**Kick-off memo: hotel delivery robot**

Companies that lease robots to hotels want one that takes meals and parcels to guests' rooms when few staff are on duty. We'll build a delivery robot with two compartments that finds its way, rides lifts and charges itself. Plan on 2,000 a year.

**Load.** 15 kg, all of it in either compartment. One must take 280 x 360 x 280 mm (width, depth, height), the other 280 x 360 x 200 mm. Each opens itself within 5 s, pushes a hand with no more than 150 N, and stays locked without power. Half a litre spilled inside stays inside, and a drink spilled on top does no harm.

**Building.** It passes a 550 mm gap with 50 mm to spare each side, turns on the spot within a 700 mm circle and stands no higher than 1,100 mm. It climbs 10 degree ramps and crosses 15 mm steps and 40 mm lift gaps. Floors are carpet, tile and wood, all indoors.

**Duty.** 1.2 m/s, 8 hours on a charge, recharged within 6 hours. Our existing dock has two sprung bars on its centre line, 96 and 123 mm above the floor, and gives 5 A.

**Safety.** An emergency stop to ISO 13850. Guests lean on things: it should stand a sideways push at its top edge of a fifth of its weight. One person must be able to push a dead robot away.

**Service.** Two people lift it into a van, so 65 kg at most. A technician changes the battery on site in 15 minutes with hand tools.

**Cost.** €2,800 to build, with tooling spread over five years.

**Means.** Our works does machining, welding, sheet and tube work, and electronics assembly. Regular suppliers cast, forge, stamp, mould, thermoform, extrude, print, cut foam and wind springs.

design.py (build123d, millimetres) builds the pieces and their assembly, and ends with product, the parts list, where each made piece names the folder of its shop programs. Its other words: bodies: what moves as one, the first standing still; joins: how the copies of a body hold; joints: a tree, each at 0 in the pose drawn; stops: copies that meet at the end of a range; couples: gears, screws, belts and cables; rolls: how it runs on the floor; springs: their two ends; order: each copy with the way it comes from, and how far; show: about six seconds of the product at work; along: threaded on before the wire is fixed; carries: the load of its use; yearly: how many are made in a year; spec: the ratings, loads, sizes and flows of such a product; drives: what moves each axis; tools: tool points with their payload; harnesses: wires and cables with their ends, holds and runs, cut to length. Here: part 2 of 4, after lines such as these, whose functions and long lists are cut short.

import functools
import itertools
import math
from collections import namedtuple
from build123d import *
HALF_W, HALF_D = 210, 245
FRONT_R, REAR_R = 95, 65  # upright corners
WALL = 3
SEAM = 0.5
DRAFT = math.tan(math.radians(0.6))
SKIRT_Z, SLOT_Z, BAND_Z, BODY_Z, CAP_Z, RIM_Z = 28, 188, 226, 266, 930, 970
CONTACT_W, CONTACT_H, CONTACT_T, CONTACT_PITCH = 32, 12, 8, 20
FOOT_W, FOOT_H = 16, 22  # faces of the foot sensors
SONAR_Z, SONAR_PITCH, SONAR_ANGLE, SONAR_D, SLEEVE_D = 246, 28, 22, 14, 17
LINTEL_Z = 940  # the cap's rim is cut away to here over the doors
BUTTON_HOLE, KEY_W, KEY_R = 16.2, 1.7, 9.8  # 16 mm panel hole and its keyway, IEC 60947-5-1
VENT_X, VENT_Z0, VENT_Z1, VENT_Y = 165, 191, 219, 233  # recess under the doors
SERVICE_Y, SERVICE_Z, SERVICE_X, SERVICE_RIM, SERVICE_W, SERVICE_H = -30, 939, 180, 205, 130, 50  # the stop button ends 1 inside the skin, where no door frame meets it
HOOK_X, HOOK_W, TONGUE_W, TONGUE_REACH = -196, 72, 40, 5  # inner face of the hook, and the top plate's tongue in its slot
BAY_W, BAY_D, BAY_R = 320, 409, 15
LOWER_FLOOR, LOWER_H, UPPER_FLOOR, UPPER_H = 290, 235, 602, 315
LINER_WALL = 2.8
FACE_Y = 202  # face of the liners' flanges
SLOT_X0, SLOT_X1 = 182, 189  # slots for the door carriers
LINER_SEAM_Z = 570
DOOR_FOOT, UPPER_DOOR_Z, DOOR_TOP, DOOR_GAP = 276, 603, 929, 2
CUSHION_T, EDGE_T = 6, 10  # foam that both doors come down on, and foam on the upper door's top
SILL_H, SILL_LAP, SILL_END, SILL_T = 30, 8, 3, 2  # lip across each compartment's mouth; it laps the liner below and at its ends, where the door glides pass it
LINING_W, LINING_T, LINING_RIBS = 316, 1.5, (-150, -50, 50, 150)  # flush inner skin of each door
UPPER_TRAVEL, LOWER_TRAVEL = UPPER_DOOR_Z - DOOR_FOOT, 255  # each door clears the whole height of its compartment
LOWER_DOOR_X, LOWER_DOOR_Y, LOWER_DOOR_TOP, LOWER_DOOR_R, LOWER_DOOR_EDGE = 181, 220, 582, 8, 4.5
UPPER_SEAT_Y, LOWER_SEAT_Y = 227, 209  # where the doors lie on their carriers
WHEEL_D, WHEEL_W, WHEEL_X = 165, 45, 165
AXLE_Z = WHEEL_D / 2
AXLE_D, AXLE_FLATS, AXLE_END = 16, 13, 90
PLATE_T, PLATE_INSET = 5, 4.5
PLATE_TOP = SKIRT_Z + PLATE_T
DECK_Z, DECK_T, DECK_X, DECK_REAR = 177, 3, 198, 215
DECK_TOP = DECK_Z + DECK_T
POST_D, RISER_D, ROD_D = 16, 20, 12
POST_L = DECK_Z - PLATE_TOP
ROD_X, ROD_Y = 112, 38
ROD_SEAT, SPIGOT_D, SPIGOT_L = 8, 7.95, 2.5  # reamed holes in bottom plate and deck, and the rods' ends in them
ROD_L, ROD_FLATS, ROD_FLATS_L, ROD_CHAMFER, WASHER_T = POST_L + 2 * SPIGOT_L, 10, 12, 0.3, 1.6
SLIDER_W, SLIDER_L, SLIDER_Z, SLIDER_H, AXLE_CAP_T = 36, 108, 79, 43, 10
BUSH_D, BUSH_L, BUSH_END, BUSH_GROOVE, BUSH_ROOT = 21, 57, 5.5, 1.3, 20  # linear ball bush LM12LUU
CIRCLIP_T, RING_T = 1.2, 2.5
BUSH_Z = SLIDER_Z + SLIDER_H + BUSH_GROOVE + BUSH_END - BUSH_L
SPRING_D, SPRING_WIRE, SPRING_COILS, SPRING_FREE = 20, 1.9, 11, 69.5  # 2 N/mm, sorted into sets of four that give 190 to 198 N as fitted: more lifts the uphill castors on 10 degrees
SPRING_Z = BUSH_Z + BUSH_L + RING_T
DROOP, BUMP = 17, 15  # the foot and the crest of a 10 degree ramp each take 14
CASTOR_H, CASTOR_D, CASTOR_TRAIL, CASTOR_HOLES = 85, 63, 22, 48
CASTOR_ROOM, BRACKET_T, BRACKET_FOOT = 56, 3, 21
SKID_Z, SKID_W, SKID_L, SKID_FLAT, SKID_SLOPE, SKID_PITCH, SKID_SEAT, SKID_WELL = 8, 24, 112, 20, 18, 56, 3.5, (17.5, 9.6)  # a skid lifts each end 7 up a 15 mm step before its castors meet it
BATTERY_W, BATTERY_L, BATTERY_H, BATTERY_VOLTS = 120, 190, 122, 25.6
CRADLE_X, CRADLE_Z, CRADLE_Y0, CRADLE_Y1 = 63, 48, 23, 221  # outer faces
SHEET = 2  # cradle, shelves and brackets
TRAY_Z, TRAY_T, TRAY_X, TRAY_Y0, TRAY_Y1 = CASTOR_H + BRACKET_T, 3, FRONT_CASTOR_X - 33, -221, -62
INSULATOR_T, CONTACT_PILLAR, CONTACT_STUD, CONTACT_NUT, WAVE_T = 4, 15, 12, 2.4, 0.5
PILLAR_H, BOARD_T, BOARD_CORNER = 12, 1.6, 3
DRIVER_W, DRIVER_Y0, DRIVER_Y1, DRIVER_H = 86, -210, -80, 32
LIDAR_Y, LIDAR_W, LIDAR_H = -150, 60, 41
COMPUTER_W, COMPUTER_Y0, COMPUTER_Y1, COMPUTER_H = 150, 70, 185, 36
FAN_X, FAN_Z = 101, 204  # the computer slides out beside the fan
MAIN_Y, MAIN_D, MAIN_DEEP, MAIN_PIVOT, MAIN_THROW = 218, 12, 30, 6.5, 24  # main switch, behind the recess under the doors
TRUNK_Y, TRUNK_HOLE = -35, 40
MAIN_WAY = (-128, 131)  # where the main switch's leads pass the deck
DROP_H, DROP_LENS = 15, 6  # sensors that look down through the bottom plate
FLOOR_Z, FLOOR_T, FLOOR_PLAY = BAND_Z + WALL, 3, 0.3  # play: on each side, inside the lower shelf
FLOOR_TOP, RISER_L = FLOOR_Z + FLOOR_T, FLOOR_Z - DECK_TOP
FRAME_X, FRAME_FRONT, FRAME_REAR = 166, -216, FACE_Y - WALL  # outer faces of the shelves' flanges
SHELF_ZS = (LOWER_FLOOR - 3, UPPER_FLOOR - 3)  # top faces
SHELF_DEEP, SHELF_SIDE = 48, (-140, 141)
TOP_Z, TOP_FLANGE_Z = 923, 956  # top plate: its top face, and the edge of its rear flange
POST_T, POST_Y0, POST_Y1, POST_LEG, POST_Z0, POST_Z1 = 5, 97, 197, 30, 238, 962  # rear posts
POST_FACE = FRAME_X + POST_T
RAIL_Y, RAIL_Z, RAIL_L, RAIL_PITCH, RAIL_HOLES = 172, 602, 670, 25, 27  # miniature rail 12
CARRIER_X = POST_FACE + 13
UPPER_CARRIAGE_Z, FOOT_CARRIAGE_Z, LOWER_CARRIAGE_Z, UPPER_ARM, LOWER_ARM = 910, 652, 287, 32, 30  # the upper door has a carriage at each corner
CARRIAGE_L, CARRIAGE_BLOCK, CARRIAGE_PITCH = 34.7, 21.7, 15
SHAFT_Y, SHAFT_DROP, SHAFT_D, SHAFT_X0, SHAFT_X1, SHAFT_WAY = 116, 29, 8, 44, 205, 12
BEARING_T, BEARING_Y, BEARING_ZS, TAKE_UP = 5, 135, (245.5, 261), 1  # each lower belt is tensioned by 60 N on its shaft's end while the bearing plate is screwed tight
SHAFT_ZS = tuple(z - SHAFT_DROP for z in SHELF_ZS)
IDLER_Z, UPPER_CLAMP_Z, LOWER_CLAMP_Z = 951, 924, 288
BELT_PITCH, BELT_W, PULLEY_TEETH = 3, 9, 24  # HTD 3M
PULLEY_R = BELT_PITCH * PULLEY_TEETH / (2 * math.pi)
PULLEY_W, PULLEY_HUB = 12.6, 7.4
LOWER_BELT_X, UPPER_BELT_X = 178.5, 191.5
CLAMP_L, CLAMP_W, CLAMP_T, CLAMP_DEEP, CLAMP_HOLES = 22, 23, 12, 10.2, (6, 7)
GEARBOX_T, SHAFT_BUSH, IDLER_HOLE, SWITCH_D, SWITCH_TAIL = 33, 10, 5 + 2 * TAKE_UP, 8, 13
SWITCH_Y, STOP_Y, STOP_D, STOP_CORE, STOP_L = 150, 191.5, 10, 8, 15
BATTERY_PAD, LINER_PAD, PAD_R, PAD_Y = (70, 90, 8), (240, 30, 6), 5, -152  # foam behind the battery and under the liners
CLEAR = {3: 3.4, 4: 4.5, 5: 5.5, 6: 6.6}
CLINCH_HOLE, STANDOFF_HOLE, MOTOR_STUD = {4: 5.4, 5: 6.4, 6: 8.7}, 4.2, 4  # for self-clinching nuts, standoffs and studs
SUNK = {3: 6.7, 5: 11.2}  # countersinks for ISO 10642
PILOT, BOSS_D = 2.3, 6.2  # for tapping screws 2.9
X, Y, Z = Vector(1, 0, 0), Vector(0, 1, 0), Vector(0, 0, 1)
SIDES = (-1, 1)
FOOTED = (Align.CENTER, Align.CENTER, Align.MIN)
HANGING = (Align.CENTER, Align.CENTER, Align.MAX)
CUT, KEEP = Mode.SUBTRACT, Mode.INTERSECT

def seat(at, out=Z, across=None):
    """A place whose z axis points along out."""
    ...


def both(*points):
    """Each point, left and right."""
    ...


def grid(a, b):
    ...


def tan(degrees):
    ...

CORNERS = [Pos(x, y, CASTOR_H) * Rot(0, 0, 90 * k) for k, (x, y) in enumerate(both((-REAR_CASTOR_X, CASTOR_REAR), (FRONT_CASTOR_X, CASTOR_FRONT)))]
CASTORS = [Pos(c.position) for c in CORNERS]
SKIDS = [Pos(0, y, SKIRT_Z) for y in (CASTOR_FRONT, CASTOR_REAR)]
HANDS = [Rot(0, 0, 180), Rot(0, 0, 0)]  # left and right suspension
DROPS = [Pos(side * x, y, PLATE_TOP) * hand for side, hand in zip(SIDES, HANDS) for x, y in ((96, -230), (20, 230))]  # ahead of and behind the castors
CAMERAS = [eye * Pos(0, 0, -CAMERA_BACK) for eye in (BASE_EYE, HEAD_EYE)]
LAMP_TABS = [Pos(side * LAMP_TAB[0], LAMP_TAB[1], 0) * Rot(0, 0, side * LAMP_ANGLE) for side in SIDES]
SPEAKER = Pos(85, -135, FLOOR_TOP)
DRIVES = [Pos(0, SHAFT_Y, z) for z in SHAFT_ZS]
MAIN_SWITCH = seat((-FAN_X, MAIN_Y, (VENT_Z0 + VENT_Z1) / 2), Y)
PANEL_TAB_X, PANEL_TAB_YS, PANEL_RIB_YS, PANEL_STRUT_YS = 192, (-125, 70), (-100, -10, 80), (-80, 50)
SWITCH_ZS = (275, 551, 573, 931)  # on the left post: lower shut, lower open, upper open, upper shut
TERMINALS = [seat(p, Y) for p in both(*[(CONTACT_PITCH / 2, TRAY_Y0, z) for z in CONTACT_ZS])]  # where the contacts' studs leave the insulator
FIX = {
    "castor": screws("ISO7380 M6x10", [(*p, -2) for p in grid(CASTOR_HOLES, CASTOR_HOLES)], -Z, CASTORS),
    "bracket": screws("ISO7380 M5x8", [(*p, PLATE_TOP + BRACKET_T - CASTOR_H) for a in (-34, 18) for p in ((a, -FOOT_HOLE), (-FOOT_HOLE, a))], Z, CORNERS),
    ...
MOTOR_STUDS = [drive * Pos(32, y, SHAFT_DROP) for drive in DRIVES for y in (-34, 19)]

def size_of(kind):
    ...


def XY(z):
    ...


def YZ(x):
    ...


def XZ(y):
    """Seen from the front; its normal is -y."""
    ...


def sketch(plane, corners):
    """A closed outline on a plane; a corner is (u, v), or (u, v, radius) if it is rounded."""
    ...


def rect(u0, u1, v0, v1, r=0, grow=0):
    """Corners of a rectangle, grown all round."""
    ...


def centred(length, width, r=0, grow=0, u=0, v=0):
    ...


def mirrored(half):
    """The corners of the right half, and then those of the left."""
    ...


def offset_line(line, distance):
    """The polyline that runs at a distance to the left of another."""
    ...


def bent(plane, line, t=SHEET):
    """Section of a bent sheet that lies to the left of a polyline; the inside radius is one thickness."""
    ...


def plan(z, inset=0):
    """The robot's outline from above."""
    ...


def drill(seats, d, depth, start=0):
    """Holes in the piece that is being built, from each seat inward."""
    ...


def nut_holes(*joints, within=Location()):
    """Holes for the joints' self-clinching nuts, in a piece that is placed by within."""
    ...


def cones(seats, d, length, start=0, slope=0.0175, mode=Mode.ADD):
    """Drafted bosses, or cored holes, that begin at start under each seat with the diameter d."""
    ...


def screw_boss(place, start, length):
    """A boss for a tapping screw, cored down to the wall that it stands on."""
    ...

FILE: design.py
STOP_BUTTON, RELEASE_BUTTON, DEBUG_PORT = [seat((SERVICE_X + 2, SERVICE_Y + y, SERVICE_Z), X) for y in (0, -36, 36)]
SERVICE_GATE = (SERVICE_X, SERVICE_Y + 18, SERVICE_Z + 10)  # where its sprue is cut off


def service_body(inset):
    with BuildPart() as body:
        ends = (SERVICE_X + inset, SERVICE_RIM + bool(inset))
        loft([sketch(YZ(x), centred(SERVICE_W + 4, SERVICE_H + 4, 7, (x - HALF_W) * DRAFT - inset, SERVICE_Y, SERVICE_Z)) for x in ends], ruled=True)
        fillet(body.edges().group_by(Axis.X)[0], 3 - inset)
    return body.part


def make_service_panel():
    """Recess for stop button, brake release and debug port"""
    with BuildPart() as panel:
        add(service_body(0))
        add(service_body(2), mode=CUT)
        drill([STOP_BUTTON, RELEASE_BUTTON, DEBUG_PORT], BUTTON_HOLE, 2)
        extrude(sketch(Plane(STOP_BUTTON), rect(-KEY_W / 2, KEY_W / 2, 0, KEY_R)), -2, mode=CUT)
        drill("cap", 5.5, 2)
    return panel.part


# ---- Compartments and doors
def bay(floor, height, grow, mouth=FACE_Y):
    """A compartment's room, grown all round."""
    with BuildPart() as room:
        loft([sketch(XZ(y), rect(-BAY_W / 2, BAY_W / 2, floor, floor + height, BAY_R, grow - (FACE_Y - y) * DRAFT)) for y in (FACE_Y - BAY_D - grow, mouth)], ruled=True)
        fillet(room.edges().group_by(Axis.Y)[0], 8 + grow)
    return room.part


def ledge(z, inset, half):
    """Shelf or lintel from a liner's flange to the rear."""
    with BuildPart() as shelf:
        extrude(sketch(YZ(-half), [(FACE_Y, z), (HALF_D, z + 0.4), (HALF_D, z + 2.4), (FACE_Y, z + 2.8)]), 2 * half)
        extrude(plan(z, inset), 3, mode=KEEP)
    return shelf.part


def make_lower_liner():
    with BuildPart() as liner:
        add(bay(LOWER_FLOOR, LOWER_H, LINER_WALL))
        extrude(sketch(XZ(FACE_Y), rect(-SLOT_X0, SLOT_X0, BODY_Z + SEAM, LINER_SEAM_Z - SEAM)), WALL)
        add(ledge(BODY_Z + SEAM, 0, SLOT_X0))
        add(bay(LOWER_FLOOR, LOWER_H, 0), mode=CUT)
        drill("lower liner", 5, WALL)
    return liner.part


def make_upper_liner():
    ear, ear_z = HALF_W - 9, CAP_Z + 2.5  # the flange widens under the cap, and ends the carriers' slots
    with BuildPart() as liner:
        add(bay(UPPER_FLOOR, UPPER_H, LINER_WALL))
        extrude(sketch(XZ(FACE_Y), mirrored([(SLOT_X0, LINER_SEAM_Z), (SLOT_X0, ear_z + 6, 2), (SLOT_X1, ear_z + 6, 2), (SLOT_X1, ear_z), (ear, ear_z), (ear, TOP_FLANGE_Z, 4)])), WALL)
        add(ledge(LINTEL_Z + SEAM, WALL + 1, ear))
        add(bay(UPPER_FLOOR, UPPER_H, 0), mode=CUT)
        drill("upper liner", 5, WALL)
    return liner.part


def make_flat(outline, t):
    with BuildPart() as flat:
        extrude(sketch(XY(0), outline), t)
    return flat.part


SILL = centred(BAY_W + 2 * SILL_END, SILL_H + SILL_LAP, 1.5)
SILLS = [seat((0, FACE_Y, floor + (SILL_H - SILL_LAP) / 2), Y) for floor in (LOWER_FLOOR, UPPER_FLOOR)]


def make_sill():
    """Keeps loads and spills in the compartment"""
    return make_flat(SILL, SILL_T)


def rear_strip(deep):
    """A strip that follows the rear of the skin, 1 inside it; the origin is its middle."""
    r = REAR_R - 1
    turn = math.acos(1 - deep / r)
    return mirrored([(HALF_W - REAR_R + r * math.sin(turn), -deep / 2, 1), (HALF_W - REAR_R + r * math.tan(turn / 2), deep / 2, r - 6)])


CUSHION_D, EDGE_D = 34, 20
CUSHION_SEAT = seat((0, HALF_D, BODY_Z + SEAM + 2.4), (0, 0.4, HALF_D - FACE_Y)) * Pos(0, -1 - CUSHION_D / 2, 0)
EDGE_SEAT = seat((0, FACE_Y + DOOR_GAP, DOOR_TOP), (0, DRAFT, 1)) * Pos(0, HALF_D - FACE_Y - DOOR_GAP - 1 - EDGE_D / 2, 0)


def make_door_cushion():
    return make_flat(rear_strip(CUSHION_D), CUSHION_T)


def make_door_edge():
    return make_flat(rear_strip(EDGE_D), EDGE_T)


DOOR_BACKS = {"lower": (LOWER_SEAT_Y + 1, DOOR_FOOT, LOWER_DOOR_TOP), "upper": (LOWER_DOOR_Y + 2, UPPER_DOOR_Z, DOOR_TOP)}  # plane of the lips, foot and top
LININGS = {level: centred(LINING_W, z1 - z0 - 2 * (WALL + SEAM), 3) for level, (_, z0, z1) in DOOR_BACKS.items()}
LINING_SEATS = {level: seat((0, y, (z0 + z1) / 2), Y) for level, (y, z0, z1) in DOOR_BACKS.items()}


def lining_ribs(level, face):
    """Ribs in a door that its lining is bonded to"""
    y, z0, z1 = DOOR_BACKS[level]
    tip, root = y + LINING_T, face - WALL + 0.5
    for x in LINING_RIBS:
        section = [(x + u, v) for u, v in mirrored([(0.9 - (root - tip) * DRAFT, tip), (0.9, root)])]
        extrude(sketch(XY(z0 + WALL / 2), section), z1 - z0 - WALL)


def make_lower_lining():
    return make_flat(LININGS["lower"], LINING_T)


def make_upper_lining():
    return make_flat(LININGS["upper"], LINING_T)


def upper_door_body(inset):
    """The rear of the skin, between top and bottom faces that have draft."""
    z0, z1, fall = UPPER_DOOR_Z + inset, DOOR_TOP - inset, 50 * DRAFT
    with BuildPart() as body:
        extrude(plan(z0, inset), z1 - z0)
        y = FACE_Y + DOOR_GAP - inset
        extrude(sketch(YZ(-220), [(y, z0), (y + 50, z0 + fall), (y + 50, z1 - fall), (y, z1)]), 440, mode=KEEP)
    return body.part


def upper_door_gap(past=1):
    """Where the lower door passes the upper one's lips."""
    with BuildPart() as gap:
        extrude(sketch(XY(UPPER_DOOR_Z - past), mirrored([(SLOT_X1 + 8, FACE_Y - 2), (SLOT_X1 - 2, LOWER_DOOR_Y + 2, 3)])), DOOR_TOP - UPPER_DOOR_Z + 2 * past)
    return gap.part


def make_upper_door():
    with BuildPart() as door:
        add(upper_door_body(0))
        add([upper_door_body(WALL), upper_door_gap()], mode=CUT)
        lining_ribs("upper", HALF_D)
        for place in FIX["upper door"].seats:
            screw_boss(place, SHEET, 10.4)
    return door.part


def lower_door_body(inset):
    with BuildPart() as body:
        ends = (LOWER_SEAT_Y + 1 - bool(inset), LOWER_DOOR_Y - inset)
        loft([sketch(XZ(y), rect(-LOWER_DOOR_X, LOWER_DOOR_X, DOOR_FOOT, LOWER_DOOR_TOP, LOWER_DOOR_R, (LOWER_SEAT_Y + 1 - y) * tan(1) - inset)) for y in ends], ruled=True)
        fillet(body.edges().group_by(Axis.Y)[-1], LOWER_DOOR_EDGE - inset)
    return body.part


def make_lower_door():
    """A shallow pan that rises behind the upper door"""
    with BuildPart() as door:
        add(lower_door_body(0))
        add(lower_door_body(WALL), mode=CUT)
        lining_ribs("lower", LOWER_DOOR_Y)
        for place in FIX["lower door"].seats:
            screw_boss(place, SHEET, 8.4)
    return door.part


RAMP_X, RAMP_TIP = LOWER_DOOR_X - LOWER_DOOR_R, DOOR_TOP - UPPER_TRAVEL + EDGE_T - LOWER_DOOR_TOP  # level with the upper door's edge when that is open
RAMP_SECTION = [(-10, 0), (-2.2, -0.1), (0, -2.3), (1, RAMP_TIP), (0.2, RAMP_TIP)]  # from the corner of the door's face and top
RAMP_HOLLOW = [(-7.2, 2), (-1.8, 2), (-1.3, 19)]


def make_door_ramp():
    """Top edge of the lower door. Its tip rises 1 from the upper door's lining, slips behind goods that lean there and eases them back into their compartment"""
    with BuildPart() as ramp:
        extrude(sketch(YZ(0), RAMP_SECTION), RAMP_X, both=True)
        extrude(sketch(YZ(0), RAMP_HOLLOW), RAMP_X, both=True, mode=CUT)
    return ramp.part


# ---- Chassis
def make_bottom_plate():
    front, rear = ([(AXLE_END - 6, axle, 6), (WHEEL_X - 33, axle, 4), (WHEEL_X - 33, tyre, 6), (WHEEL_X + 28, tyre, 6)] for axle, tyre in ((-25, -79), (25, 90)))
    with BuildPart() as plate:
        extrude(plan(SKIRT_Z, PLATE_INSET), PLATE_T)
        drill(CASTORS, 2 * CASTOR_ROOM, CASTOR_H)
        for side in SIDES:  # a motor drops out through this opening, with its axle
            extrude(sketch(XY(SKIRT_Z), [(side * x, y, r) for x, y, r in front + rear[::-1]]), PLATE_T, mode=CUT)
        drill("post foot", CLEAR[6], PLATE_T)
        drill("rod foot", ROD_SEAT, PLATE_T, WASHER_T)
        drill(DROPS, DROP_LENS + 1, PLATE_T)
        drill("brake board", STANDOFF_HOLE, 15)
        for joint, thread in (("bracket", 5), ("foot", 3), ("drop", 3), ("driver", 4), ("skid", 4)):
            drill(joint, thread, 10)
    return plate.part


SKID_WELLS = [SKIDS[0].inverse() * s for s in FIX["skid"].seats[:2]]


def skid_body(inset):
    sole, reach = SKID_Z - SKIRT_Z, SKID_L / 2 + 5
    ramp = offset_line([(0, sole), (SKID_FLAT / 2, sole), (reach, sole + (reach - SKID_FLAT / 2) * tan(SKID_SLOPE))], inset)
    with BuildPart() as body:
        loft([sketch(XY(z), centred(SKID_W, SKID_L, 5, z * tan(2) - inset)) for z in (sole - 1, bool(inset))], ruled=True)
        extrude(sketch(YZ(0), mirrored([(*ramp[1], 20 - inset), ramp[2], (ramp[2][0], 5)])), SKID_W, both=True, mode=KEEP)
    return body.part


def skid_wells(grow=0):
    with BuildPart() as wells:
        for place in SKID_WELLS:
            loft([sketch(XY(grow - SKID_SEAT - z), centred(*SKID_WELL, 1, grow + z * tan(1), v=place.position.Y)) for z in (0, SKIRT_Z)], ruled=True)
    return wells.part


def make_step_skid():
    """A ramp each way under the bottom plate, between two castors; its top is z = 0."""
    with BuildPart() as skid:
        add(skid_body(0))
        add(skid_body(WALL), mode=CUT)
        for place in SKID_WELLS:
            loft([sketch(XY(z), centred(SKID_W + 2, SKID_WELL[1] + 5 - z * tan(2), v=place.position.Y)) for z in (-SKIRT_Z, 0)], ruled=True)
        add(skid_body(0), mode=KEEP)
        add(skid_wells(), mode=CUT)
        drill(SKID_WELLS, 5, SKID_SEAT)
    return skid.part


def make_castor_bracket():
    """Stands on the bottom plate on the two inner sides of a castor's cut-out."""
    foot = PLATE_TOP - CASTOR_H
    line = [(-CASTOR_ROOM - BRACKET_T - BRACKET_FOOT, foot), (-CASTOR_ROOM, foot), (-CASTOR_ROOM, 0), (34, 0)]
    with BuildPart() as bracket:
        extrude(bent(XZ(34), line, BRACKET_T), 84)
        extrude(bent(YZ(34), line, BRACKET_T), -84)
        fillet(bracket.edges().filter_by(Axis.Z).sort_by_distance((34, 34, 1))[0], 8)
        nut_holes("castor", "tray", within=CORNERS[2])
        nut_holes("tray", within=CORNERS[3])
        drill([CORNERS[0].inverse() * s for s in FIX["bracket"].seats[:4]], 6, BRACKET_T)
    return bracket.part


PILLAR_THREAD, PILLAR_HOLE = 14, 19  # depths in the ends of posts, risers and rods


def tapped_section(thread, hole):
    """Half section of a blind M6 hole, as (radius, depth)."""
    return [(3, 0), (3, thread), (2.5, thread), (2.5, hole), (0, hole + 2.5 * tan(20))]


def make_pillar(d, length):
    """A round bar with M6 in both ends."""
    hole, r = tapped_section(PILLAR_THREAD, PILLAR_HOLE), d / 2
    with BuildPart() as pillar:
        outside = [(r - 0.5, 0), (r, 0.5), (r, length - 0.5), (r - 0.5, length)]
        revolve(sketch(XZ(0), hole[::-1] + outside + [(x, length - z) for x, z in hole]), Axis.Z)
    return pillar.part


def make_chassis_post():
    return make_pillar(POST_D, POST_L)


def make_riser():
    return make_pillar(RISER_D, RISER_L)


def make_guide_rod():
    """Hardened shaft 12 h6, with a spigot and M6 at each end, and spanner flats at the top."""
    r, s, c = ROD_D / 2, SPIGOT_D / 2, ROD_CHAMFER
    end = tapped_section(PILLAR_THREAD, PILLAR_HOLE)[::-1] + [(s - c, 0), (s, c), (s, SPIGOT_L), (r - c, SPIGOT_L), (r, SPIGOT_L + c)]
    with BuildPart() as rod:
        revolve(sketch(XZ(0), end + [(x, ROD_L - z) for x, z in reversed(end)]), Axis.Z)
        with Locations(*both((ROD_FLATS / 2 + 1, 0, ROD_L))):
            Box(2, ROD_D, ROD_FLATS_L, align=HANGING, mode=CUT)
    return rod.part


SLIDERS = [hand * Pos(ROD_X, 0, SLIDER_Z) for hand in HANDS]
GROOVE_W, GROOVE_H = AXLE_D + 0.2, AXLE_Z + AXLE_FLATS / 2 - SLIDER_Z
AXLE_SCREWS = [SLIDERS[1].inverse() * s for s in FIX["axle"].seats[4:]]
AXLE_THREAD, BUFFER_THREAD = (17, 21), (21, 25)  # depths of thread and hole


def make_slider():
    """Carries a motor's axle, and runs on two rods."""
    with BuildPart() as slider:
        Box(SLIDER_W, SLIDER_L, SLIDER_H, align=FOOTED)
        Box(SLIDER_W, GROOVE_W, GROOVE_H, align=FOOTED, mode=CUT)
        r = BUSH_D / 2
        holes = [((0, y, 0), [(0, 0), (r + 0.5, 0), (r, 0.5), (r, SLIDER_H - 0.5), (r + 0.5, SLIDER_H), (0, SLIDER_H)]) for y in (-ROD_Y, ROD_Y)]
        holes += [((s.position.X, s.position.Y, 0), [(0, 0), *tapped_section(*AXLE_THREAD)]) for s in AXLE_SCREWS]
        holes += [((0, 0, SLIDER_H), [(0, 0), *((x, -z) for x, z in tapped_section(*BUFFER_THREAD))])]
        for at, section in holes:
            revolve(sketch(Plane(at, X, -Y), section), Axis(at, Z), mode=CUT)
    return slider.part


def make_axle_cap():
    with BuildPart() as cap:
        with BuildSketch():
            RectangleRounded(SLIDER_W, 46, 4)
            with Locations(*[(s.position.X, s.position.Y) for s in AXLE_SCREWS]):
                Circle(CLEAR[6] / 2, mode=CUT)
        extrude(amount=AXLE_CAP_T)
    return cap.part


def make_tube(outside, bore, length):
    with BuildPart() as tube:
        Cylinder(outside / 2, length, align=FOOTED)
        Hole(bore / 2)
    return tube.part


DROOP_SLEEVE = (22, ROD_D - 0.4, round(BUSH_Z - DROOP - PLATE_TOP, 1))


def make_droop_sleeve():
    return make_tube(*DROOP_SLEEVE)


def make_spring():
    """The room that the coils fill as fitted"""
    return make_tube(SPRING_D, SPRING_D - 2 * SPRING_WIRE, DECK_Z - SPRING_Z)


def camera_tab(camera, root_y, level):
    """Line of a tab that runs level from its root and turns along a camera's back."""
    middle, way = camera.position, Plane(camera).y_dir
    reach = (level - middle.Z) / way.Z
    knee, tip = middle + way * reach, middle - way * math.copysign(9, reach)
    return [(root_y, level), (knee.Y, level), (tip.Y, tip.Z)]


def make_deck():
    with BuildPart() as deck:
        chord = [tuple((LAMP_TABS[1] * Pos(x, 9, 0)).position)[:2] for x in (-58, 74)]
        half = [(28, -175, 1.5), (34, -175, 2), (65, -205, 5), (65, -229, 6), (chord[0][0], -229, 6), (*chord[0], 2), (DECK_X, chord[1][1], 10), (DECK_X, DECK_REAR - 9, 40)]
        extrude(sketch(XY(DECK_Z), mirrored([(28, -178)] + half)), DECK_T)
        extrude(bent(YZ(-28), camera_tab(CAMERAS[0], -178, DECK_TOP), DECK_T), 56)
        for tab in LAMP_TABS:
            extrude(bent(Plane(tab * Location(YZ(-52))), [(10, DECK_TOP), (0, DECK_TOP), (0, 151)], DECK_T), 104)
        extrude(bent(YZ(FAN_X - 23), [(DECK_REAR - 10, DECK_Z), (DECK_REAR, DECK_Z), (DECK_REAR, FAN_Z + 20.5)], DECK_T), 46)
        extrude(bent(YZ(-FAN_X), [(DECK_REAR - 10, DECK_Z), (MAIN_Y, DECK_Z), (MAIN_Y, VENT_Z1 + 3)], DECK_T), 18, both=True)
        drill([MAIN_SWITCH], MAIN_D + 0.3, DECK_T)  # panel hole for an M12 x 1 bush
        for x, y, length, width in ((0, 127, 90, 95), (134, 142, 58, 54), *both((WHEEL_X, 0, WHEEL_W + 7, 76))):  # the tyres rise into the last pair
            extrude(sketch(XY(DECK_Z), centred(length, width, 10, u=x, v=y)), DECK_T, mode=CUT)
        drill([seat((FAN_X, DECK_REAR, FAN_Z + 1), Y)], 30, DECK_T)
        drill([Pos(0, TRUNK_Y, DECK_TOP), Pos(*MAIN_WAY, DECK_TOP)], TRUNK_HOLE, DECK_T)
        for joint, d in (("post head", CLEAR[6]), ("riser foot", CLEAR[6]), ("lidar", CLEAR[3]), ("base camera", CLEAR[3])):
            drill(joint, d, 8)
        drill("rod head", ROD_SEAT, DECK_T, WASHER_T)
        nut_holes("cradle", "computer", "front skirt")
        drill("fan", 3, 14)
        drill("lamp board", STANDOFF_HOLE, 15)
    return deck.part


GATE_X, GATE_Z0, GATE_Z1 = CRADLE_X + 21, 58, 164


def make_battery_cradle():
    with BuildPart() as cradle:
        half = [(-CRADLE_X - 33, DECK_Z - SHEET), (-CRADLE_X, DECK_Z - SHEET), (-CRADLE_X, CRADLE_Z)]
        extrude(bent(XZ(CRADLE_Y1 - 6), mirrored(half)), CRADLE_Y1 - CRADLE_Y0 - 12)
        extrude(bent(YZ(-40), [(CRADLE_Y0, CRADLE_Z + 25), (CRADLE_Y0, CRADLE_Z), (CRADLE_Y0 + 7, CRADLE_Z)]), 80)  # lip
        for side in SIDES:  # tabs for the gate
            line = [(side * GATE_X, CRADLE_Y1), (side * (CRADLE_X - SHEET), CRADLE_Y1), (side * (CRADLE_X - SHEET), CRADLE_Y1 - 7)]
            extrude(bent(XY(GATE_Z0), line[::side]), GATE_Z1 - GATE_Z0)
        middle, window = (CRADLE_Y0 + CRADLE_Y1) / 2, (130, 75)
        extrude(sketch(YZ(0), centred(*window, 10, u=middle, v=(CRADLE_Z + DECK_Z) / 2)), CRADLE_X, both=True, mode=CUT)
        extrude(sketch(XY(CRADLE_Z), centred(*window[::-1], 10, v=middle)), SHEET, mode=CUT)
        drill("cradle", 6.5, SHEET)
        nut_holes("gate")
    return cradle.part


def make_battery_gate():
    with BuildPart() as gate:
        extrude(sketch(XZ(CRADLE_Y1), rect(-GATE_X, GATE_X, GATE_Z0, GATE_Z1 - 2, 5)), -SHEET)
        drill("gate", 5, SHEET)
        nut_holes("rear skirt")
    return gate.part


def make_pad(length, width, t):
    with BuildPart() as pad:
        with BuildSketch():
            RectangleRounded(length, width, PAD_R)
        extrude(amount=t)
    return pad.part


def make_battery_pad():
    return make_pad(*BATTERY_PAD)


def make_liner_pad():
    return make_pad(*LINER_PAD)


def make_board_tray():
    with BuildPart() as tray:
        extrude(sketch(XY(TRAY_Z), rect(-TRAY_X, TRAY_X, TRAY_Y0 + 16, TRAY_Y1, 6)), TRAY_T)
        for side in SIDES:  # tabs for the contacts' insulator
            extrude(bent(YZ(side * 23), [(TRAY_Y0, 132), (TRAY_Y0, TRAY_Z), (TRAY_Y0 + 17, TRAY_Z)], TRAY_T), side * 18)
        drill("tray", 5.5, TRAY_T)
        nut_holes("insulator")
        drill(FIX["power board"].seats + FIX["control board"].seats, STANDOFF_HOLE, 15)
    return tray.part


def make_contact_insulator():
    with BuildPart() as insulator:
        extrude(sketch(XZ(TRAY_Y0), rect(-40, 40, 87, 132, 4)), INSULATOR_T)
        drill("insulator", CLEAR[4], INSULATOR_T)
        drill(TERMINALS, CLEAR[3], INSULATOR_T)
    return insulator.part


def make_charge_contact():
    with BuildPart() as contact:
        Box(CONTACT_W, CONTACT_H, CONTACT_T, align=HANGING)
        fillet(contact.edges().filter_by(Axis.X), 1.5)
        with GridLocations(CONTACT_PITCH, 1, 2, 1):
            CounterSinkHole(CLEAR[3] / 2, SUNK[3] / 2, counter_sink_angle=90)
    return contact.part


# ---- Body frame
def make_body_floor():
    x = FRAME_X - SHEET - FLOOR_PLAY
    with BuildPart() as floor:
        extrude(sketch(XY(FLOOR_Z), mirrored([(175, -231, 55), (175, -150, 5), (x - 9, -150, 3), (x - 9, 215, 20)])), FLOOR_T)
        extrude(bent(XZ(85), mirrored([(-x, 281), (-x, FLOOR_Z)]), FLOOR_T), 220)
        drill([Pos(0, TRUNK_Y, FLOOR_TOP)], TRUNK_HOLE, FLOOR_T)
        drill([SPEAKER], 70, FLOOR_T)
        for side in SIDES:
            extrude(sketch(XY(FLOOR_Z), centred(100, 175, 12, u=side * 63, v=97)), FLOOR_T, mode=CUT)
        for joint, d in (("riser head", CLEAR[6]), ("sonar", 3), ("speaker", 3)):
            drill(joint, d, 8)
        nut_holes("band", "floor")
        drill("door board", STANDOFF_HOLE, 15)
    return floor.part

def make_shelf():
    """Carries a liner, with a door drive hung under it; its top is z = 0."""
    with BuildPart() as shelf:
        extrude(sketch(XY(0), rect(6 - FRAME_X, FRAME_X - 6, FRAME_FRONT + 6, FRAME_REAR - 6, 2)), -SHEET)
        extrude(bent(XZ(SHELF_SIDE[1]), mirrored([(FRAME_X, -SHELF_DEEP), (FRAME_X, 0)])), SHELF_SIDE[1] - SHELF_SIDE[0])
        extrude(bent(YZ(-154), [(0, 0), (FRAME_FRONT, 0), (FRAME_FRONT, -22)]), 308)
        extrude(bent(YZ(-140), [(FRAME_REAR, -SHELF_DEEP), (FRAME_REAR, 0), (0, 0)]), 280)
        with BuildSketch():
            with Locations(*both((93, -62), (93, 92))):
                RectangleRounded(98, 134, 10)
        extrude(amount=-SHEET, mode=CUT)
        lower = Pos(0, 0, -SHELF_ZS[0])
        drill([lower * s for s in FIX["floor"].seats], 6, SHEET)
        drill([lower * stud for stud in MOTOR_STUDS], MOTOR_STUD, SHEET)
        drill([Pos(s.position.X, s.position.Y, 0) for s in FIX["door board"].seats], 9, SHEET)  # for a driver
        nut_holes("rear post", "front post", "lower liner", "upper liner", within=Pos(0, 0, SHELF_ZS[1]))
        drill([seat((FRAME_X, SHAFT_Y, -SHAFT_DROP), X)], SHAFT_WAY, 2 * FRAME_X)
        drill([lower * s for s in FIX["bearing plate"].seats], IDLER_HOLE, 10)
    return shelf.part


def make_top_plate():
    under = TOP_Z - SHEET
    with BuildPart() as plate:
        wings = [c for y in PANEL_TAB_YS for c in ((160, y - 16, 4), (202, y - 16, 5), (202, y + 16, 5), (160, y + 16, 4))]
        extrude(sketch(XY(under), mirrored([(160, -204, 3), *wings, (160, FRAME_REAR - 6, 5)])), SHEET)
        extrude(bent(YZ(-28), camera_tab(CAMERAS[1], -203, under)[::-1]), 56)
        extrude(bent(XZ(SHELF_SIDE[1]), mirrored([(-FRAME_X, IDLER_Z + 10), (-FRAME_X, under)])), SHELF_SIDE[1] - POST_Y0)
        extrude(bent(YZ(-140), [(FRAME_REAR - 7, under), (FRAME_REAR, under), (FRAME_REAR, TOP_FLANGE_Z)]), 280)
        extrude(sketch(XY(under), rect(HOOK_X - TONGUE_REACH, -150, SERVICE_Y - TONGUE_W / 2, SERVICE_Y + TONGUE_W / 2, 3)), SHEET)
        for side in SIDES:
            extrude(bent(YZ(side * 119), [(-203, TOP_Z), (FRAME_FRONT, TOP_Z), (FRAME_FRONT, TOP_Z - 22)]), side * 35)
        extrude(bent(XZ(SERVICE_Y + SERVICE_W / 2), [(159, under), (SERVICE_X, under), (SERVICE_X, SERVICE_Z + 17)]), SERVICE_W)  # takes a blow on the stop button
        drill([STOP_BUTTON], 23, 2 + SHEET)
        drill([RELEASE_BUTTON, DEBUG_PORT], BUTTON_HOLE + 0.4, 2 + SHEET)  # their nuts hold the service panel
        drill([seat(SERVICE_GATE, X)], 6, SHEET)
        with BuildSketch(XY(under)):
            with Locations(*both((66, 70))):
                RectangleRounded(90, 110, 10)
        extrude(amount=SHEET, mode=CUT)
        nut_holes("rear post", "front post", "upper liner", "side panel")
        drill("cap", 5.5, 2 + SHEET)
        drill("head camera", CLEAR[3], 8)
        drill("head board", STANDOFF_HOLE, 15)
        drill("idler", IDLER_HOLE, 40)
    return plate.part


POST_SECTION = [(FRAME_X, POST_Y0), (FRAME_X + POST_LEG, POST_Y0), (FRAME_X + POST_LEG, POST_Y0 + POST_T), (POST_FACE, POST_Y0 + POST_T), (POST_FACE, POST_Y1), (FRAME_X, POST_Y1)]


def make_rear_post(side):
    """Angle that carries a door rail, the shafts' bearings, an idler and the stops."""
    with BuildPart() as post:
        extrude(sketch(XY(POST_Z0), [(side * x, y) for x, y in POST_SECTION]), POST_Z1 - POST_Z0)
        with Locations(*FIX["rear post"].seats):
            CounterSinkHole(CLEAR[5] / 2, SUNK[5] / 2, POST_T, 90)
        drill("rail", 3, 10)
        drill("stop", 4, STOP_L + POST_T)
        drill(FIX["idler"].seats + FIX["bearing plate"].seats, IDLER_HOLE, 40)  # the play sets the belts' tension
        for z, d in zip(SHAFT_ZS, (SHAFT_WAY, SHAFT_BUSH)):
            drill([seat((side * POST_FACE, SHAFT_Y, z), X * side)], d, POST_T)
        drill([seat((-POST_FACE, SWITCH_Y, z), -X) for z in SWITCH_ZS], SWITCH_D, POST_T)
    return post.part


def make_left_rear_post():
    return make_rear_post(-1)


def make_right_rear_post():
    return make_rear_post(1)


# ---- Door drives
def make_motor_bracket():
    x, top = GEARBOX_T / 2, SHAFT_DROP - SHEET
    with BuildPart() as bracket:
        extrude(bent(XZ(26), [(40, top), (x, top), (x, -22)]), 68)
        drill([seat((x + SHEET, 0, 0), X)], 14, SHEET)
        drill([DRIVES[0].inverse() * s for s in FIX["motor"].seats[:4]], CLEAR[4], SHEET)
        drill([DRIVES[0].inverse() * stud for stud in MOTOR_STUDS], 5, 2 * SHEET)
    return bracket.part


def make_bearing_plate():
    """Carries a bush of the lower shaft, which lies along x; it is clamped inside the shelf's flange."""
    with BuildPart() as plate:
        extrude(sketch(YZ(0), rect(-10, BEARING_Y - SHAFT_Y + 6, -19, 9.5, 3)), BEARING_T / 2, both=True)
        drill([seat((BEARING_T / 2, 0, 0), X)], SHAFT_BUSH, BEARING_T)
        drill([seat((BEARING_T / 2, BEARING_Y - SHAFT_Y, z - SHAFT_ZS[0]), X) for z in BEARING_ZS], 5, BEARING_T)
    return plate.part


FLAT_L, FLAT_R = 20, 3  # flats of the door shafts: length, distance from the axis


def make_half_shaft():
    length = SHAFT_X1 - SHAFT_X0
    with BuildPart() as shaft:
        with BuildSketch(YZ(0)):
            Circle(SHAFT_D / 2)
        extrude(amount=length)
        chamfer(shaft.edges().filter_by(GeomType.CIRCLE), 0.5)
        with Locations((0, 0, FLAT_R), (length, 0, FLAT_R)):
            Box(2 * FLAT_L, SHAFT_D, 2, align=FOOTED, mode=CUT)
    return shaft.part


STUD_D, STUD_SHOULDER, STUD_BORE = 14, UPPER_BELT_X - PULLEY_W / 2 - POST_FACE, 5.2
STUD_L = STUD_SHOULDER + PULLEY_W + 0.2
STUD_SEAT, STUD_COLLAR, STUD_RELIEF = 7.96, 10, 1  # 8 f7 once plated; the collar meets the inner ring alone


def make_idler_stud():
    with BuildPart() as stud:
        Cylinder(STUD_D / 2, STUD_SHOULDER - STUD_RELIEF, align=FOOTED)
        Cylinder(STUD_COLLAR / 2, STUD_SHOULDER, align=FOOTED)
        Cylinder(STUD_SEAT / 2, STUD_L, align=FOOTED)
        chamfer(stud.edges().filter_by(GeomType.CIRCLE).sort_by(Axis.Z)[-1], 0.4)
        Hole(STUD_BORE / 2)
    return stud.part


def make_upper_carrier(side):
    """A rib down the door's edge, with an arm through the slot to the carriage at each end."""
    x, low, high, foot, head = CARRIER_X + SHEET, UPPER_CARRIAGE_Z - UPPER_ARM / 2, UPPER_CARRIAGE_Z + UPPER_ARM / 2, FOOT_CARRIAGE_Z - UPPER_ARM / 2, 922
    tail = (UPPER_CLAMP_Z - CLAMP_L / 2, UPPER_CLAMP_Z + CLAMP_L / 2)
    outline = [(114, tail[0], 3), (141, tail[0], 3), (141, low, 3), (211, low, 8), (211, foot + UPPER_ARM, 8), (157, foot + UPPER_ARM, 3), (157, foot, 3), (221, foot),
               (221, head), (208, head, 3), (202, high, 3), (158, high, 3), (158, tail[1], 3), (114, tail[1], 3)]
    with BuildPart() as carrier:
        extrude(sketch(YZ(side * CARRIER_X), outline), side * SHEET)
        extrude(bent(XY(foot), [(side * x, 220), (side * x, UPPER_SEAT_Y), (side * 160, UPPER_SEAT_Y)][::side]), head - foot)
        drill("upper carrier", CLEAR[3], SHEET)
        drill("upper door", 4, SHEET)
        drill("upper clamp", 3, SHEET, CLAMP_T)
    return carrier.part


def make_lower_carrier(side):
    """Arm from the carriage through the slot, and a strap up the door's back."""
    x, low, high = CARRIER_X + SHEET, LOWER_CARRIAGE_Z - LOWER_ARM / 2, LOWER_CARRIAGE_Z + LOWER_ARM / 2
    tail = (LOWER_CLAMP_Z - CLAMP_L / 2, LOWER_CLAMP_Z + CLAMP_L / 2)  # it stays 3 clear of the pulleys at the stops
    outline = [(114, tail[0], 3), (137, tail[0], 2), (141, low, 2), (200, low), (200, high), (141, high, 2), (137, tail[1], 2), (114, tail[1], 3)]
    with BuildPart() as carrier:
        extrude(sketch(YZ(side * CARRIER_X), outline), side * SHEET)
        extrude(bent(XY(low), [(side * x, 199), (side * x, LOWER_SEAT_Y), (side * 170, LOWER_SEAT_Y)][::side]), LOWER_ARM)
        extrude(sketch(XZ(LOWER_SEAT_Y), [(side * 150, low, 3), (side * 179, low), (side * 179, high), (side * 176, high, 2), (side * 176, 562, 5), (side * 150, 562, 5)]), SHEET)
        drill(FIX["lower carrier"].seats + FIX["lower clamp"].seats, CLEAR[3], SHEET)
        drill("lower door", 4, SHEET)
    return carrier.part


def make_upper_left_carrier():
    return make_upper_carrier(-1)


def make_upper_right_carrier():
    return make_upper_carrier(1)


def make_lower_left_carrier():
    return make_lower_carrier(-1)


def make_lower_right_carrier():
    return make_lower_carrier(1)


BELT_BACK, BELT_LAND, BELT_TOOTH = 0.8, 0.38, 1.15  # outside the pitch line, inside it, and the teeth's height
CLAMP_BORES = [(seat((x, y, 0), -Z), PILOT if x * y > 0 else 3.6) for x, y in grid(2 * CLAMP_HOLES[0], 2 * CLAMP_HOLES[1])]


def make_belt_clamp():
    """A toothed groove for the belt, which runs along x; the carrier on z = 0 closes it."""
    deep = CLAMP_DEEP
    teeth = [(k * BELT_PITCH + dx, -BELT_LAND - 0.05 - h) for k in range(-3, 4) for dx, h in ((-1.1, 0), (-0.6, BELT_TOOTH), (0.6, BELT_TOOTH), (1.1, 0))][2:-2]
    with BuildPart() as clamp:
        extrude(sketch(XY(deep), centred(CLAMP_L, CLAMP_W, 3)), CLAMP_T - deep)
        loft([sketch(XY(z), [(-8.4 - g, BELT_BACK + 0.15 - g), (8.4 + g, BELT_BACK + 0.15 - g), (8.4 + g, 2.6 + g), (-8.4 - g, 2.6 + g)]) for z, g in ((0, 0), (deep, 0.1))], ruled=True)
        loft([sketch(XY(z), [(x, y + 2.5 * g - 0.25) for x, y in teeth] + [(9 + g, -2.8 - g), (-9 - g, -2.8 - g)]) for z, g in ((0, 0), (deep, 0.1))], ruled=True)
        for place, d in CLAMP_BORES:
            cones([place], 5.8, deep, 0, 0.009)
            cones([place], d, CLAMP_T, 0, -0.009, CUT)
    return clamp.part


DOOR_GLIDE = (12, 24, LOWER_SEAT_Y - SHEET - FACE_Y)
STOP_SLEEVE, SONAR_SLEEVE = (STOP_D, STOP_CORE - 0.3, STOP_L - 1), (SLEEVE_D, SONAR_D - 0.5, 8)


def make_door_glide():
    """Felt that rides on the liners' flanges; it sets the lower door upright while the carriers' screws are tightened."""
    return make_pad(*DOOR_GLIDE)


def make_stop_sleeve():
    return make_tube(*STOP_SLEEVE)


def make_sonar_sleeve():
    return make_tube(*SONAR_SLEEVE)


# ---- Standard parts
@functools.cache
def make_screw(kind):
    standard, (d, length) = kind.split()[0], size_of(kind)
    r, tip = d / 2, (0.1 * d, 0.8 * d) if standard == "TAPPING" else (0.38 * d, 0.12 * d)
    head = {"ISO7380": [(r, 0), (0.95 * d, 0), (0.95 * d, 0.2 * d, 0.15 * d), (0.4 * d, 0.55 * d)],
            "TAPPING": [(r, 0), (0.95 * d, 0), (0.95 * d, 0.83 * d, 0.4 * d)],
            "ISO4762": [(r, 0), (0.75 * d + 0.5, 0), (0.75 * d + 0.5, d, 0.1 * d)],
            "ISO10642": [(r, -0.62 * d), (1.12 * d, 0)]}[standard]
    top = head[-1][1]
    with BuildPart() as screw:
        revolve(sketch(XZ(0), [(0, -length), (tip[0], -length), (r, tip[1] - length), *head, (0, top)]), Axis.Z)
        with BuildSketch(XY(top)):
            if standard == "TAPPING":
                Rectangle(d, 0.22 * d)
                Rectangle(0.22 * d, d)
            else:
                RegularPolygon((0.41 if standard == "ISO4762" else 0.32) * d, 6, major_radius=False)
        extrude(amount=-0.4 * d, mode=CUT)
    return screw.part


def make_turned(steps, bore):
    """A round part from (diameter, from, to)."""
    with BuildPart() as part:
        for d, z0, z1 in steps:
            with Locations((0, 0, z0)):
                Cylinder(d / 2, z1 - z0, align=FOOTED)
        if bore:
            Hole(bore / 2)
    return part.part


def make_hexagon(flats, height, thread, stud=0):
    """A nut or spacer; with a stud, its thread is blind."""
    with BuildPart() as part:
        with BuildSketch():
            RegularPolygon(flats / 2, 6, major_radius=False)
        extrude(amount=height)
        drill([Pos(0, 0, height)], thread, 10 if stud else height)
        if stud:
            Cylinder(thread / 2, stud, align=HANGING)
    return part.part


BUSH_GROOVES = (BUSH_END, BUSH_L - BUSH_END - BUSH_GROOVE)


def make_ball_bush():
    bore, r, root = ROD_D / 2 + 0.02, BUSH_D / 2, BUSH_ROOT / 2
    grooves = [c for z in BUSH_GROOVES for c in ((r, z), (root, z), (root, z + BUSH_GROOVE), (r, z + BUSH_GROOVE))]
    return make_revolved([(bore, 0), (r - 0.4, 0), (r, 0.4), *grooves, (r, BUSH_L - 0.4), (r - 0.4, BUSH_L), (bore, BUSH_L)])


def make_circlip():
    r = BUSH_ROOT / 2
    with BuildPart() as clip:
        with BuildSketch():
            Circle(r + 2.5)
            with Locations((r + 2, 0)):
                RectangleRounded(4.4, 10, 1.5)
                Rectangle(6, 1.6, mode=CUT)
                with GridLocations(1, 5.6, 1, 2):
                    Circle(1, mode=CUT)
            Circle(r, mode=CUT)
        extrude(amount=CIRCLIP_T)
    return clip.part


MOUNT_H = 5


def make_tie_mount():
    with BuildPart() as mount:
        extrude(sketch(XY(0), centred(12.5, 12.5, 1.5)), 1.5)
        Box(10, 6, MOUNT_H, align=FOOTED)
        with Locations((0, 0, 1.5)):
            Box(5.5, 6, 2, align=FOOTED, mode=CUT)
    return mount.part


# ---- Hub motor: z along the axle, outboard; y up
def make_revolved(corners):
    with BuildPart() as part:
        revolve(sketch(XZ(0), corners), Axis.Z)
    return part.part


def make_tyre():
    r, w = WHEEL_D / 2, WHEEL_W / 2
    grooves = [c for z in (-8, 8) for c in ((r, z - 1.5), (r - 2, z - 1), (r - 2, z + 1), (r, z + 1.5))]
    return make_revolved([(64, -w), (r, -w, 8), *grooves, (r, w, 8), (64, w)])


def make_motor_rim():
    return make_revolved([(56, -21), (64, -21), (64, 22.5), (60, 24), (22, 24), (20, 25.5), (0, 25.5), (0, 21), (13, 21), (13, 20), (16, 20), (16, 11), (20, 11), (20, 20), (56, 20)])


def make_motor_cover():
    with BuildPart() as cover:
        revolve(sketch(XZ(0), [(9, -31), (21, -31), (23, -26), (52, -24), (64, -24), (64, -21), (21, -22), (21, -19), (17.5, -19), (17.5, -29), (9, -29)]), Axis.Z)
        with Locations((0, 0, -24)):
            with PolarLocations(59.5, 6):
                Cylinder(3.5, 2, align=HANGING)  # screw heads
    return cover.part


def make_motor_magnets():
    with BuildPart() as ring:
        with BuildSketch(XY(-13)):
            Circle(56)
            Circle(51.5, mode=CUT)
            with PolarLocations(52, 30):
                Rectangle(3.6, 1, mode=CUT)
        extrude(amount=26)
    return ring.part


def make_motor_stator():
    with BuildPart() as stator:
        with BuildSketch(XY(-13)):
            Circle(51)
            Circle(28, mode=CUT)
            with PolarLocations(0, 27, 180 / 27):
                Polygon((34, -1.4), (48, -3), (49, -1), (52, -1), (52, 1), (49, 1), (48, 3), (34, 1.4), align=None, mode=CUT)
        extrude(amount=26)
        with BuildSketch(XY(-6)):  # spider
            Circle(28)
            Circle(8.5, mode=CUT)
            with PolarLocations(19, 4):
                Circle(7, mode=CUT)
        extrude(amount=10)
    return stator.part


def make_motor_winding():
    with BuildPart() as winding:
        with BuildSketch(XY(-17)):
            with PolarLocations(0, 27):
                Polygon((35, -3.9), (47, -5.3), (47, 5.3), (35, 3.9), align=None)
        extrude(amount=34)
        with PolarLocations(41, 27):
            Box(14, 5.4, 26, mode=CUT)
        revolve(sketch(XZ(0), rect(31, 36, -16, -13.5)), Axis.Z)  # phase connections
    return winding.part


def make_motor_sensor_board():
    with BuildPart() as board:
        revolve(sketch(XZ(0), rect(38, 50, -18.6, -17)), Axis.Z, 80)
    return board.part


def make_motor_bearing(bore, outside, width):
    a, b = bore / 2 + 0.03, outside / 2
    return make_revolved([(a, 0), (a + 2.5, 0), (a + 2.5, 0.6), (b - 2.5, 0.6), (b - 2.5, 0), (b, 0), (b, width), (b - 2.5, width), (b - 2.5, width - 0.6), (a + 2.5, width - 0.6), (a + 2.5, width), (a, width)])


def make_motor_axle():
    end = AXLE_END - WHEEL_X
    with BuildPart() as axle:
        revolve(sketch(XZ(0), [(5, end), (AXLE_D / 2, end), (AXLE_D / 2, -35), (8.5, -35), (8.5, 11), (7.5, 11), (7.5, 20), (0, 20), (0, -16), (5, -16)]), Axis.Z)
        with Locations(*[(0, side * (AXLE_FLATS / 2 + 2), end) for side in SIDES]):
            Box(AXLE_D, 4, -35 - end, align=FOOTED, mode=CUT)
    return axle.part


# ---- Castor: the plate's top is z = 0, and the wheel trails at +y
CASTOR_AXLE = Location((0, CASTOR_TRAIL, CASTOR_D / 2 - CASTOR_H), (0, 90, 0))


def make_castor_plate():
    with BuildPart() as plate:
        extrude(sketch(XY(0), centred(60, 60, 5)), -2)
        with GridLocations(CASTOR_HOLES, CASTOR_HOLES, 2, 2):
            Hole(3.3)
        revolve(sketch(XZ(0), [(0, -2), (14.5, -2), (18, -5.6), (4, -5.6), (4, -12.2), (6, -12.2), (4, -14), (0, -14)]), Axis.Z)  # race and king pin
    return plate.part


def make_castor_fork():
    z = CASTOR_AXLE.position.Z
    with BuildPart() as fork:
        extrude(bent(XZ(40), mirrored([(15, -70), (15, -10)])), 70)
        extrude(sketch(YZ(-20), [(-20, -10), (-20, -20, 5), (CASTOR_TRAIL - 4, z - 8, 7), (CASTOR_TRAIL + 9, z - 8, 7), (20, -10)]), 40, mode=KEEP)
        revolve(sketch(XZ(0), [(0, -10), (20, -10), (18, -5.8), (0, -5.8)]), Axis.Z)
        Hole(4.1, 20)
        with Locations(CASTOR_AXLE):
            Cylinder(3, 40)
        for side in SIDES:
            with BuildSketch(YZ(side * 15)):
                with Locations((CASTOR_TRAIL, z)):
                    RegularPolygon(5, 6, major_radius=False)
            extrude(amount=side * 4)
    return fork.part


def make_castor_wheel():
    r = CASTOR_D / 2
    half = [(3.1, 12.8), (8, 12.8), (8, 5), (r - 10, 5), (r - 10, 11), (r, 11, 4)]
    return make_revolved(half + [(c[0], -c[1], *c[2:]) for c in reversed(half)])


# ---- Door drive units
def make_gearbox():
    """Worm gear motor with its encoder; the output shaft lies along x."""
    with BuildPart() as motor:
        extrude(sketch(YZ(0), rect(-40, 18, -20, 20, 3)), GEARBOX_T / 2, both=True)
        revolve(sketch(XY(0), [(0, -40), (15.75, -40), (15.75, -92, 1.5), (14, -92), (14, -106, 1), (0, -106)]), Axis.Y)
        with Locations(seat((GEARBOX_T / 2, 0, 0), X)):
            Cylinder(6.5, 1, align=FOOTED)
            Hole(SHAFT_D / 2 + 0.05)
        drill([DRIVES[0].inverse() * s for s in FIX["motor"].seats], 4, SHEET + 6)
        add_sockets("Door motor")
    return motor.part


def make_gearbox_shaft():
    end = GEARBOX_T / 2 + 15
    with BuildPart() as shaft:
        Cylinder(SHAFT_D / 2, 2 * end, rotation=(0, 90, 0))
        with Locations(*both((end, 0, -FLAT_R))):
            Box(24, SHAFT_D, 2, align=HANGING, mode=CUT)
    return shaft.part


def on_shaft(side, x, z):
    """A place on a door shaft: z outboard, y up."""
    return seat((side * x, SHAFT_Y, z), X * side, Y * side)


COUPLING_D, COUPLING_L, COUPLING_HUB = 25, 34, 11
COUPLINGS = [on_shaft(side, 20.5, z) for z in SHAFT_ZS for side in SIDES]
PULLEYS = [on_shaft(side, x, z) for x, z in zip((LOWER_BELT_X, UPPER_BELT_X), SHAFT_ZS) for side in SIDES]
IDLERS = [on_shaft(side, x, z) for x, z in ((LOWER_BELT_X, SHAFT_ZS[1]), (UPPER_BELT_X, IDLER_Z)) for side in SIDES]
COUPLING_SCREWS, PULLEY_SCREW = (COUPLING_HUB / 2, COUPLING_L - COUPLING_HUB / 2), (PULLEY_W + PULLEY_HUB) / 2 + 0.3
SET_SCREWS = [place * seat((0, -FLAT_R - 5, z), -Y) for places, zs in ((COUPLINGS, COUPLING_SCREWS), (PULLEYS, [PULLEY_SCREW])) for place in places for z in zs]


def make_coupling():
    """Two hubs whose jaws grip a spider. It can't slip, so the worm locks the door; it lets a half shaft lean the half degree that tensions its belt."""
    with BuildPart() as coupling:
        with Locations((0, 0, 0), (0, 0, COUPLING_L - COUPLING_HUB)):
            Cylinder(COUPLING_D / 2, COUPLING_HUB, align=FOOTED)
        Cylinder(COUPLING_D / 2 - 0.5, COUPLING_L, align=FOOTED)  # jaws and spider
        Hole(SHAFT_D / 2 + 0.01)
        rims = coupling.edges().filter_by(GeomType.CIRCLE).group_by(Axis.Z)
        chamfer(rims[0] + rims[-1], 0.4)
        drill([seat((0, -COUPLING_D / 2, z), -Y) for z in COUPLING_SCREWS], 4, COUPLING_D / 2, -1)
    return coupling.part


def make_pulley(driven=True):
    r = PULLEY_R - BELT_LAND
    with BuildPart() as pulley:
        with BuildSketch():
            Circle(r)
            with PolarLocations(r, PULLEY_TEETH):
                Polygon((0.2, -1.15), (0.2, 1.15), (-1.28, 0.6), (-1.28, -0.6), align=None, mode=CUT)
        extrude(amount=PULLEY_W / 2, both=True)
        with Locations(*[(0, 0, side * (PULLEY_W / 2 - 0.6)) for side in SIDES]):
            Cylinder(13, 1.2)
        if driven:
            with Locations((0, 0, PULLEY_W / 2)):
                Cylinder(8, PULLEY_HUB, align=FOOTED)
            drill([seat((0, -9, PULLEY_SCREW), -Y)], 4, 9)
        Hole(SHAFT_D / 2 + (0.01 if driven else 0.03))
    return pulley.part


def make_belt(centres):
    """Round two pulleys, at the origin and up y."""
    half = centres + math.pi * PULLEY_R

    def point(run, inside):
        turns, run = divmod(run, half)
        angle, r, way = max(run - centres, 0) / PULLEY_R, PULLEY_R - inside, (-1) ** int(turns)
        return way * r * math.cos(angle), centres / 2 + way * (min(run, centres) - centres / 2 + r * math.sin(angle)), 0

    teeth = [point(k * BELT_PITCH + dx, BELT_LAND - 0.02 + h) for k in range(round(2 * half / BELT_PITCH)) for dx, h in ((-1, 0), (-0.5, BELT_TOOTH), (0.5, BELT_TOOTH), (1, 0))]
    with BuildSketch() as back:
        with Locations((0, centres / 2)):
            SlotCenterToCenter(centres, 2 * (PULLEY_R + BELT_BACK), rotation=90)
    with BuildPart() as belt:
        extrude(Face(back.wire(), [Wire.make_polygon(teeth)]), BELT_W / 2, both=True)
    return belt.part


def rail_section(play):
    return sketch(YZ(0), mirrored([(6 + play, -play), (6 + play, 3.6), (5 + play, 4.6), (5 + play, 5.4), (6 + play, 6.4), (6 + play, 8 + play)]))


def make_rail():
    with BuildPart() as rail:
        extrude(rail_section(0), RAIL_L / 2, both=True)
        with Locations((0, 0, 8)):
            with GridLocations(RAIL_PITCH, 1, RAIL_HOLES, 1):
                CounterBoreHole(1.75, 3, 4.5, 8)
    return rail.part


def make_carriage():
    with BuildPart() as carriage:
        with Locations((0, 0, 3)):
            Box(CARRIAGE_BLOCK, 27, 10, align=FOOTED)
            Box(CARRIAGE_L, 26.2, 9.5, align=FOOTED)
        extrude(rail_section(0.1), CARRIAGE_L, both=True, mode=CUT)
        drill([Pos(*p, 13) for p in grid(CARRIAGE_PITCH, 20)], 3, 3.5)
    return carriage.part


# ---- Electric units
PLUG_ROOM = {"XT60": (15.9, 8.6, 8), "MR30": (12.1, 5.9, 6), "RJ45": (12, 7.2, 13), "USB-A": (12.5, 5, 12), "USB-C": (8.9, 3.2, 6.5), "Micro-Fit 2x1": (4.3, 7.3, 6), "JST GH 4": (6.6, 4.6, 3), "FFC 30": (16, 1.2, 3)}
PLUG_ROOM |= {f"JST PH {n}": (2 * n + 2.2, 4.9, 4.5) for n in range(2, 9)}
SOCKETS = {  # kind and mouth, in each unit's own frame
    "Battery": {"power": ("XT60", seat((-BATTERY_W / 2, 150, 128), -X)), "data": ("JST PH 3", seat((BATTERY_W / 2, 150, 128), X))},  # in the cradle's windows, behind the rear skirt
    "Wheel driver": {name: (kind, seat((x, DRIVER_Y1, z), Y)) for name, kind, x, z in (
        ("left phases", "MR30", -32, 44), ("left encoder", "JST PH 8", -31, 56), ("right phases", "MR30", 32, 44), ("right encoder", "JST PH 8", 31, 56), ("power", "XT60", -8, 44), ("bus", "JST PH 4", 10, 56))},
    "Computer": {name: (kind, seat((x, COMPUTER_Y0, 198), -Y)) for name, kind, x in (
        ("lidar", "JST PH 4", -58), ("power", "Micro-Fit 2x1", -32), ("serial", "JST PH 3", -16), ("ethernet", "RJ45", 12), ("usb", "USB-A", 48))} | {"fan": ("JST PH 2", seat((COMPUTER_W / 2, 170, 198), X))},
    "Head computer": {"ethernet": ("RJ45", seat((70, -22, 8.5), X)), "usb": ("USB-A", seat((-70, -18, 6), -X)), "power": ("Micro-Fit 2x1", seat((-70, 18, 7), -X)), "speaker": ("JST PH 2", seat((70, 15, 5.5), X)),
                      "debug": ("JST PH 4", seat((48, 45, 5.5), Y)), "microphones": ("JST PH 5", seat((-45, 45, 5.5), Y)), "screen": ("FFC 30", seat((0, 45, 3.5), Y))},
    "Touch screen": {"data": ("FFC 30", seat((0, 20, -2.5), -Y))},
    "Microphone array": {"usb": ("JST PH 5", seat((-36, 0, -5), -X))},
    "Lidar base": {"data": ("JST GH 4", seat((0, LIDAR_W / 2, 10), Y))},
    "Depth camera": {"usb": ("USB-C", seat((33, 0, 0), -Z, Y))},
    "Foot sensor": {hand: ("JST GH 4", seat((x, 10.5, FOOT_H - 2), Z, Y)) for hand, x in (("left", -4), ("right", 4))},
    "Drop sensor": {hand: ("JST GH 4", seat((x, 0, DROP_H), Z, Y)) for hand, x in (("left", -4), ("right", 4))},
    "Sonar": {hand: ("JST PH 4", seat((x, 22, 2), Y)) for hand, x in (("left", -8), ("right", 8))},
    "Door motor": {"lead": ("JST PH 6", seat((0, -106, 0), -Y))},
    "Debug port": {"usb": ("JST PH 4", seat((0, 0, -22), -Z))},
}


def add_sockets(unit, shrouded=False):
    for kind, mouth in SOCKETS[unit].values():
        w, h, deep = PLUG_ROOM[kind]
        with Locations(mouth):
            if shrouded:
                Box(w + 3, h + (7 if kind == "RJ45" else 4), deep + 3, align=HANGING)
            Box(w, h, deep, align=HANGING, mode=CUT)
            if kind == "XT60":
                with Locations(*both((3.6, 0, -deep))):
                    Cylinder(2.1, deep - 1, align=FOOTED)


def make_battery():
    with BuildPart() as battery:
        with Locations((0, CRADLE_Y0 + SHEET + BATTERY_L / 2, CRADLE_Z + SHEET)):
            Box(BATTERY_W, BATTERY_L, BATTERY_H, align=FOOTED)
        fillet(battery.edges(), 5)
        add_sockets("Battery")
    return battery.part


def make_finned_box(unit, joint, width, y0, y1, z, height):
    with BuildPart() as box:
        extrude(sketch(XY(z), rect(-width / 2, width / 2, y0 - 12, y1 + 12, 3)), 3)
        extrude(sketch(XY(z), rect(-width / 2, width / 2, y0, y1, 1)), height)
        with Locations((0, (y0 + y1) / 2, z + height)):
            with GridLocations(8, 1, width // 8 - 1, 1):
                Box(5, y1 - y0, 4, align=HANGING, mode=CUT)
        drill(joint, CLEAR[4], 3)
        add_sockets(unit)
    return box.part


def make_head_computer():
    with BuildPart() as board:
        extrude(sketch(XY(0), centred(140, 90, 4)), BOARD_T)
        Box(44, 44, 12, align=FOOTED)  # heat sink
        with Locations((0, 0, 12)):
            with GridLocations(5, 1, 8, 1):
                Box(3, 44, 7, align=HANGING, mode=CUT)
        with Locations((-38, 0, 0)):
            Box(24, 50, 5, align=FOOTED)  # radio module
        drill([Pos(*p, BOARD_T) for p in grid(130, 80)], CLEAR[3], BOARD_T)
        add_sockets("Head computer", True)
    return board.part
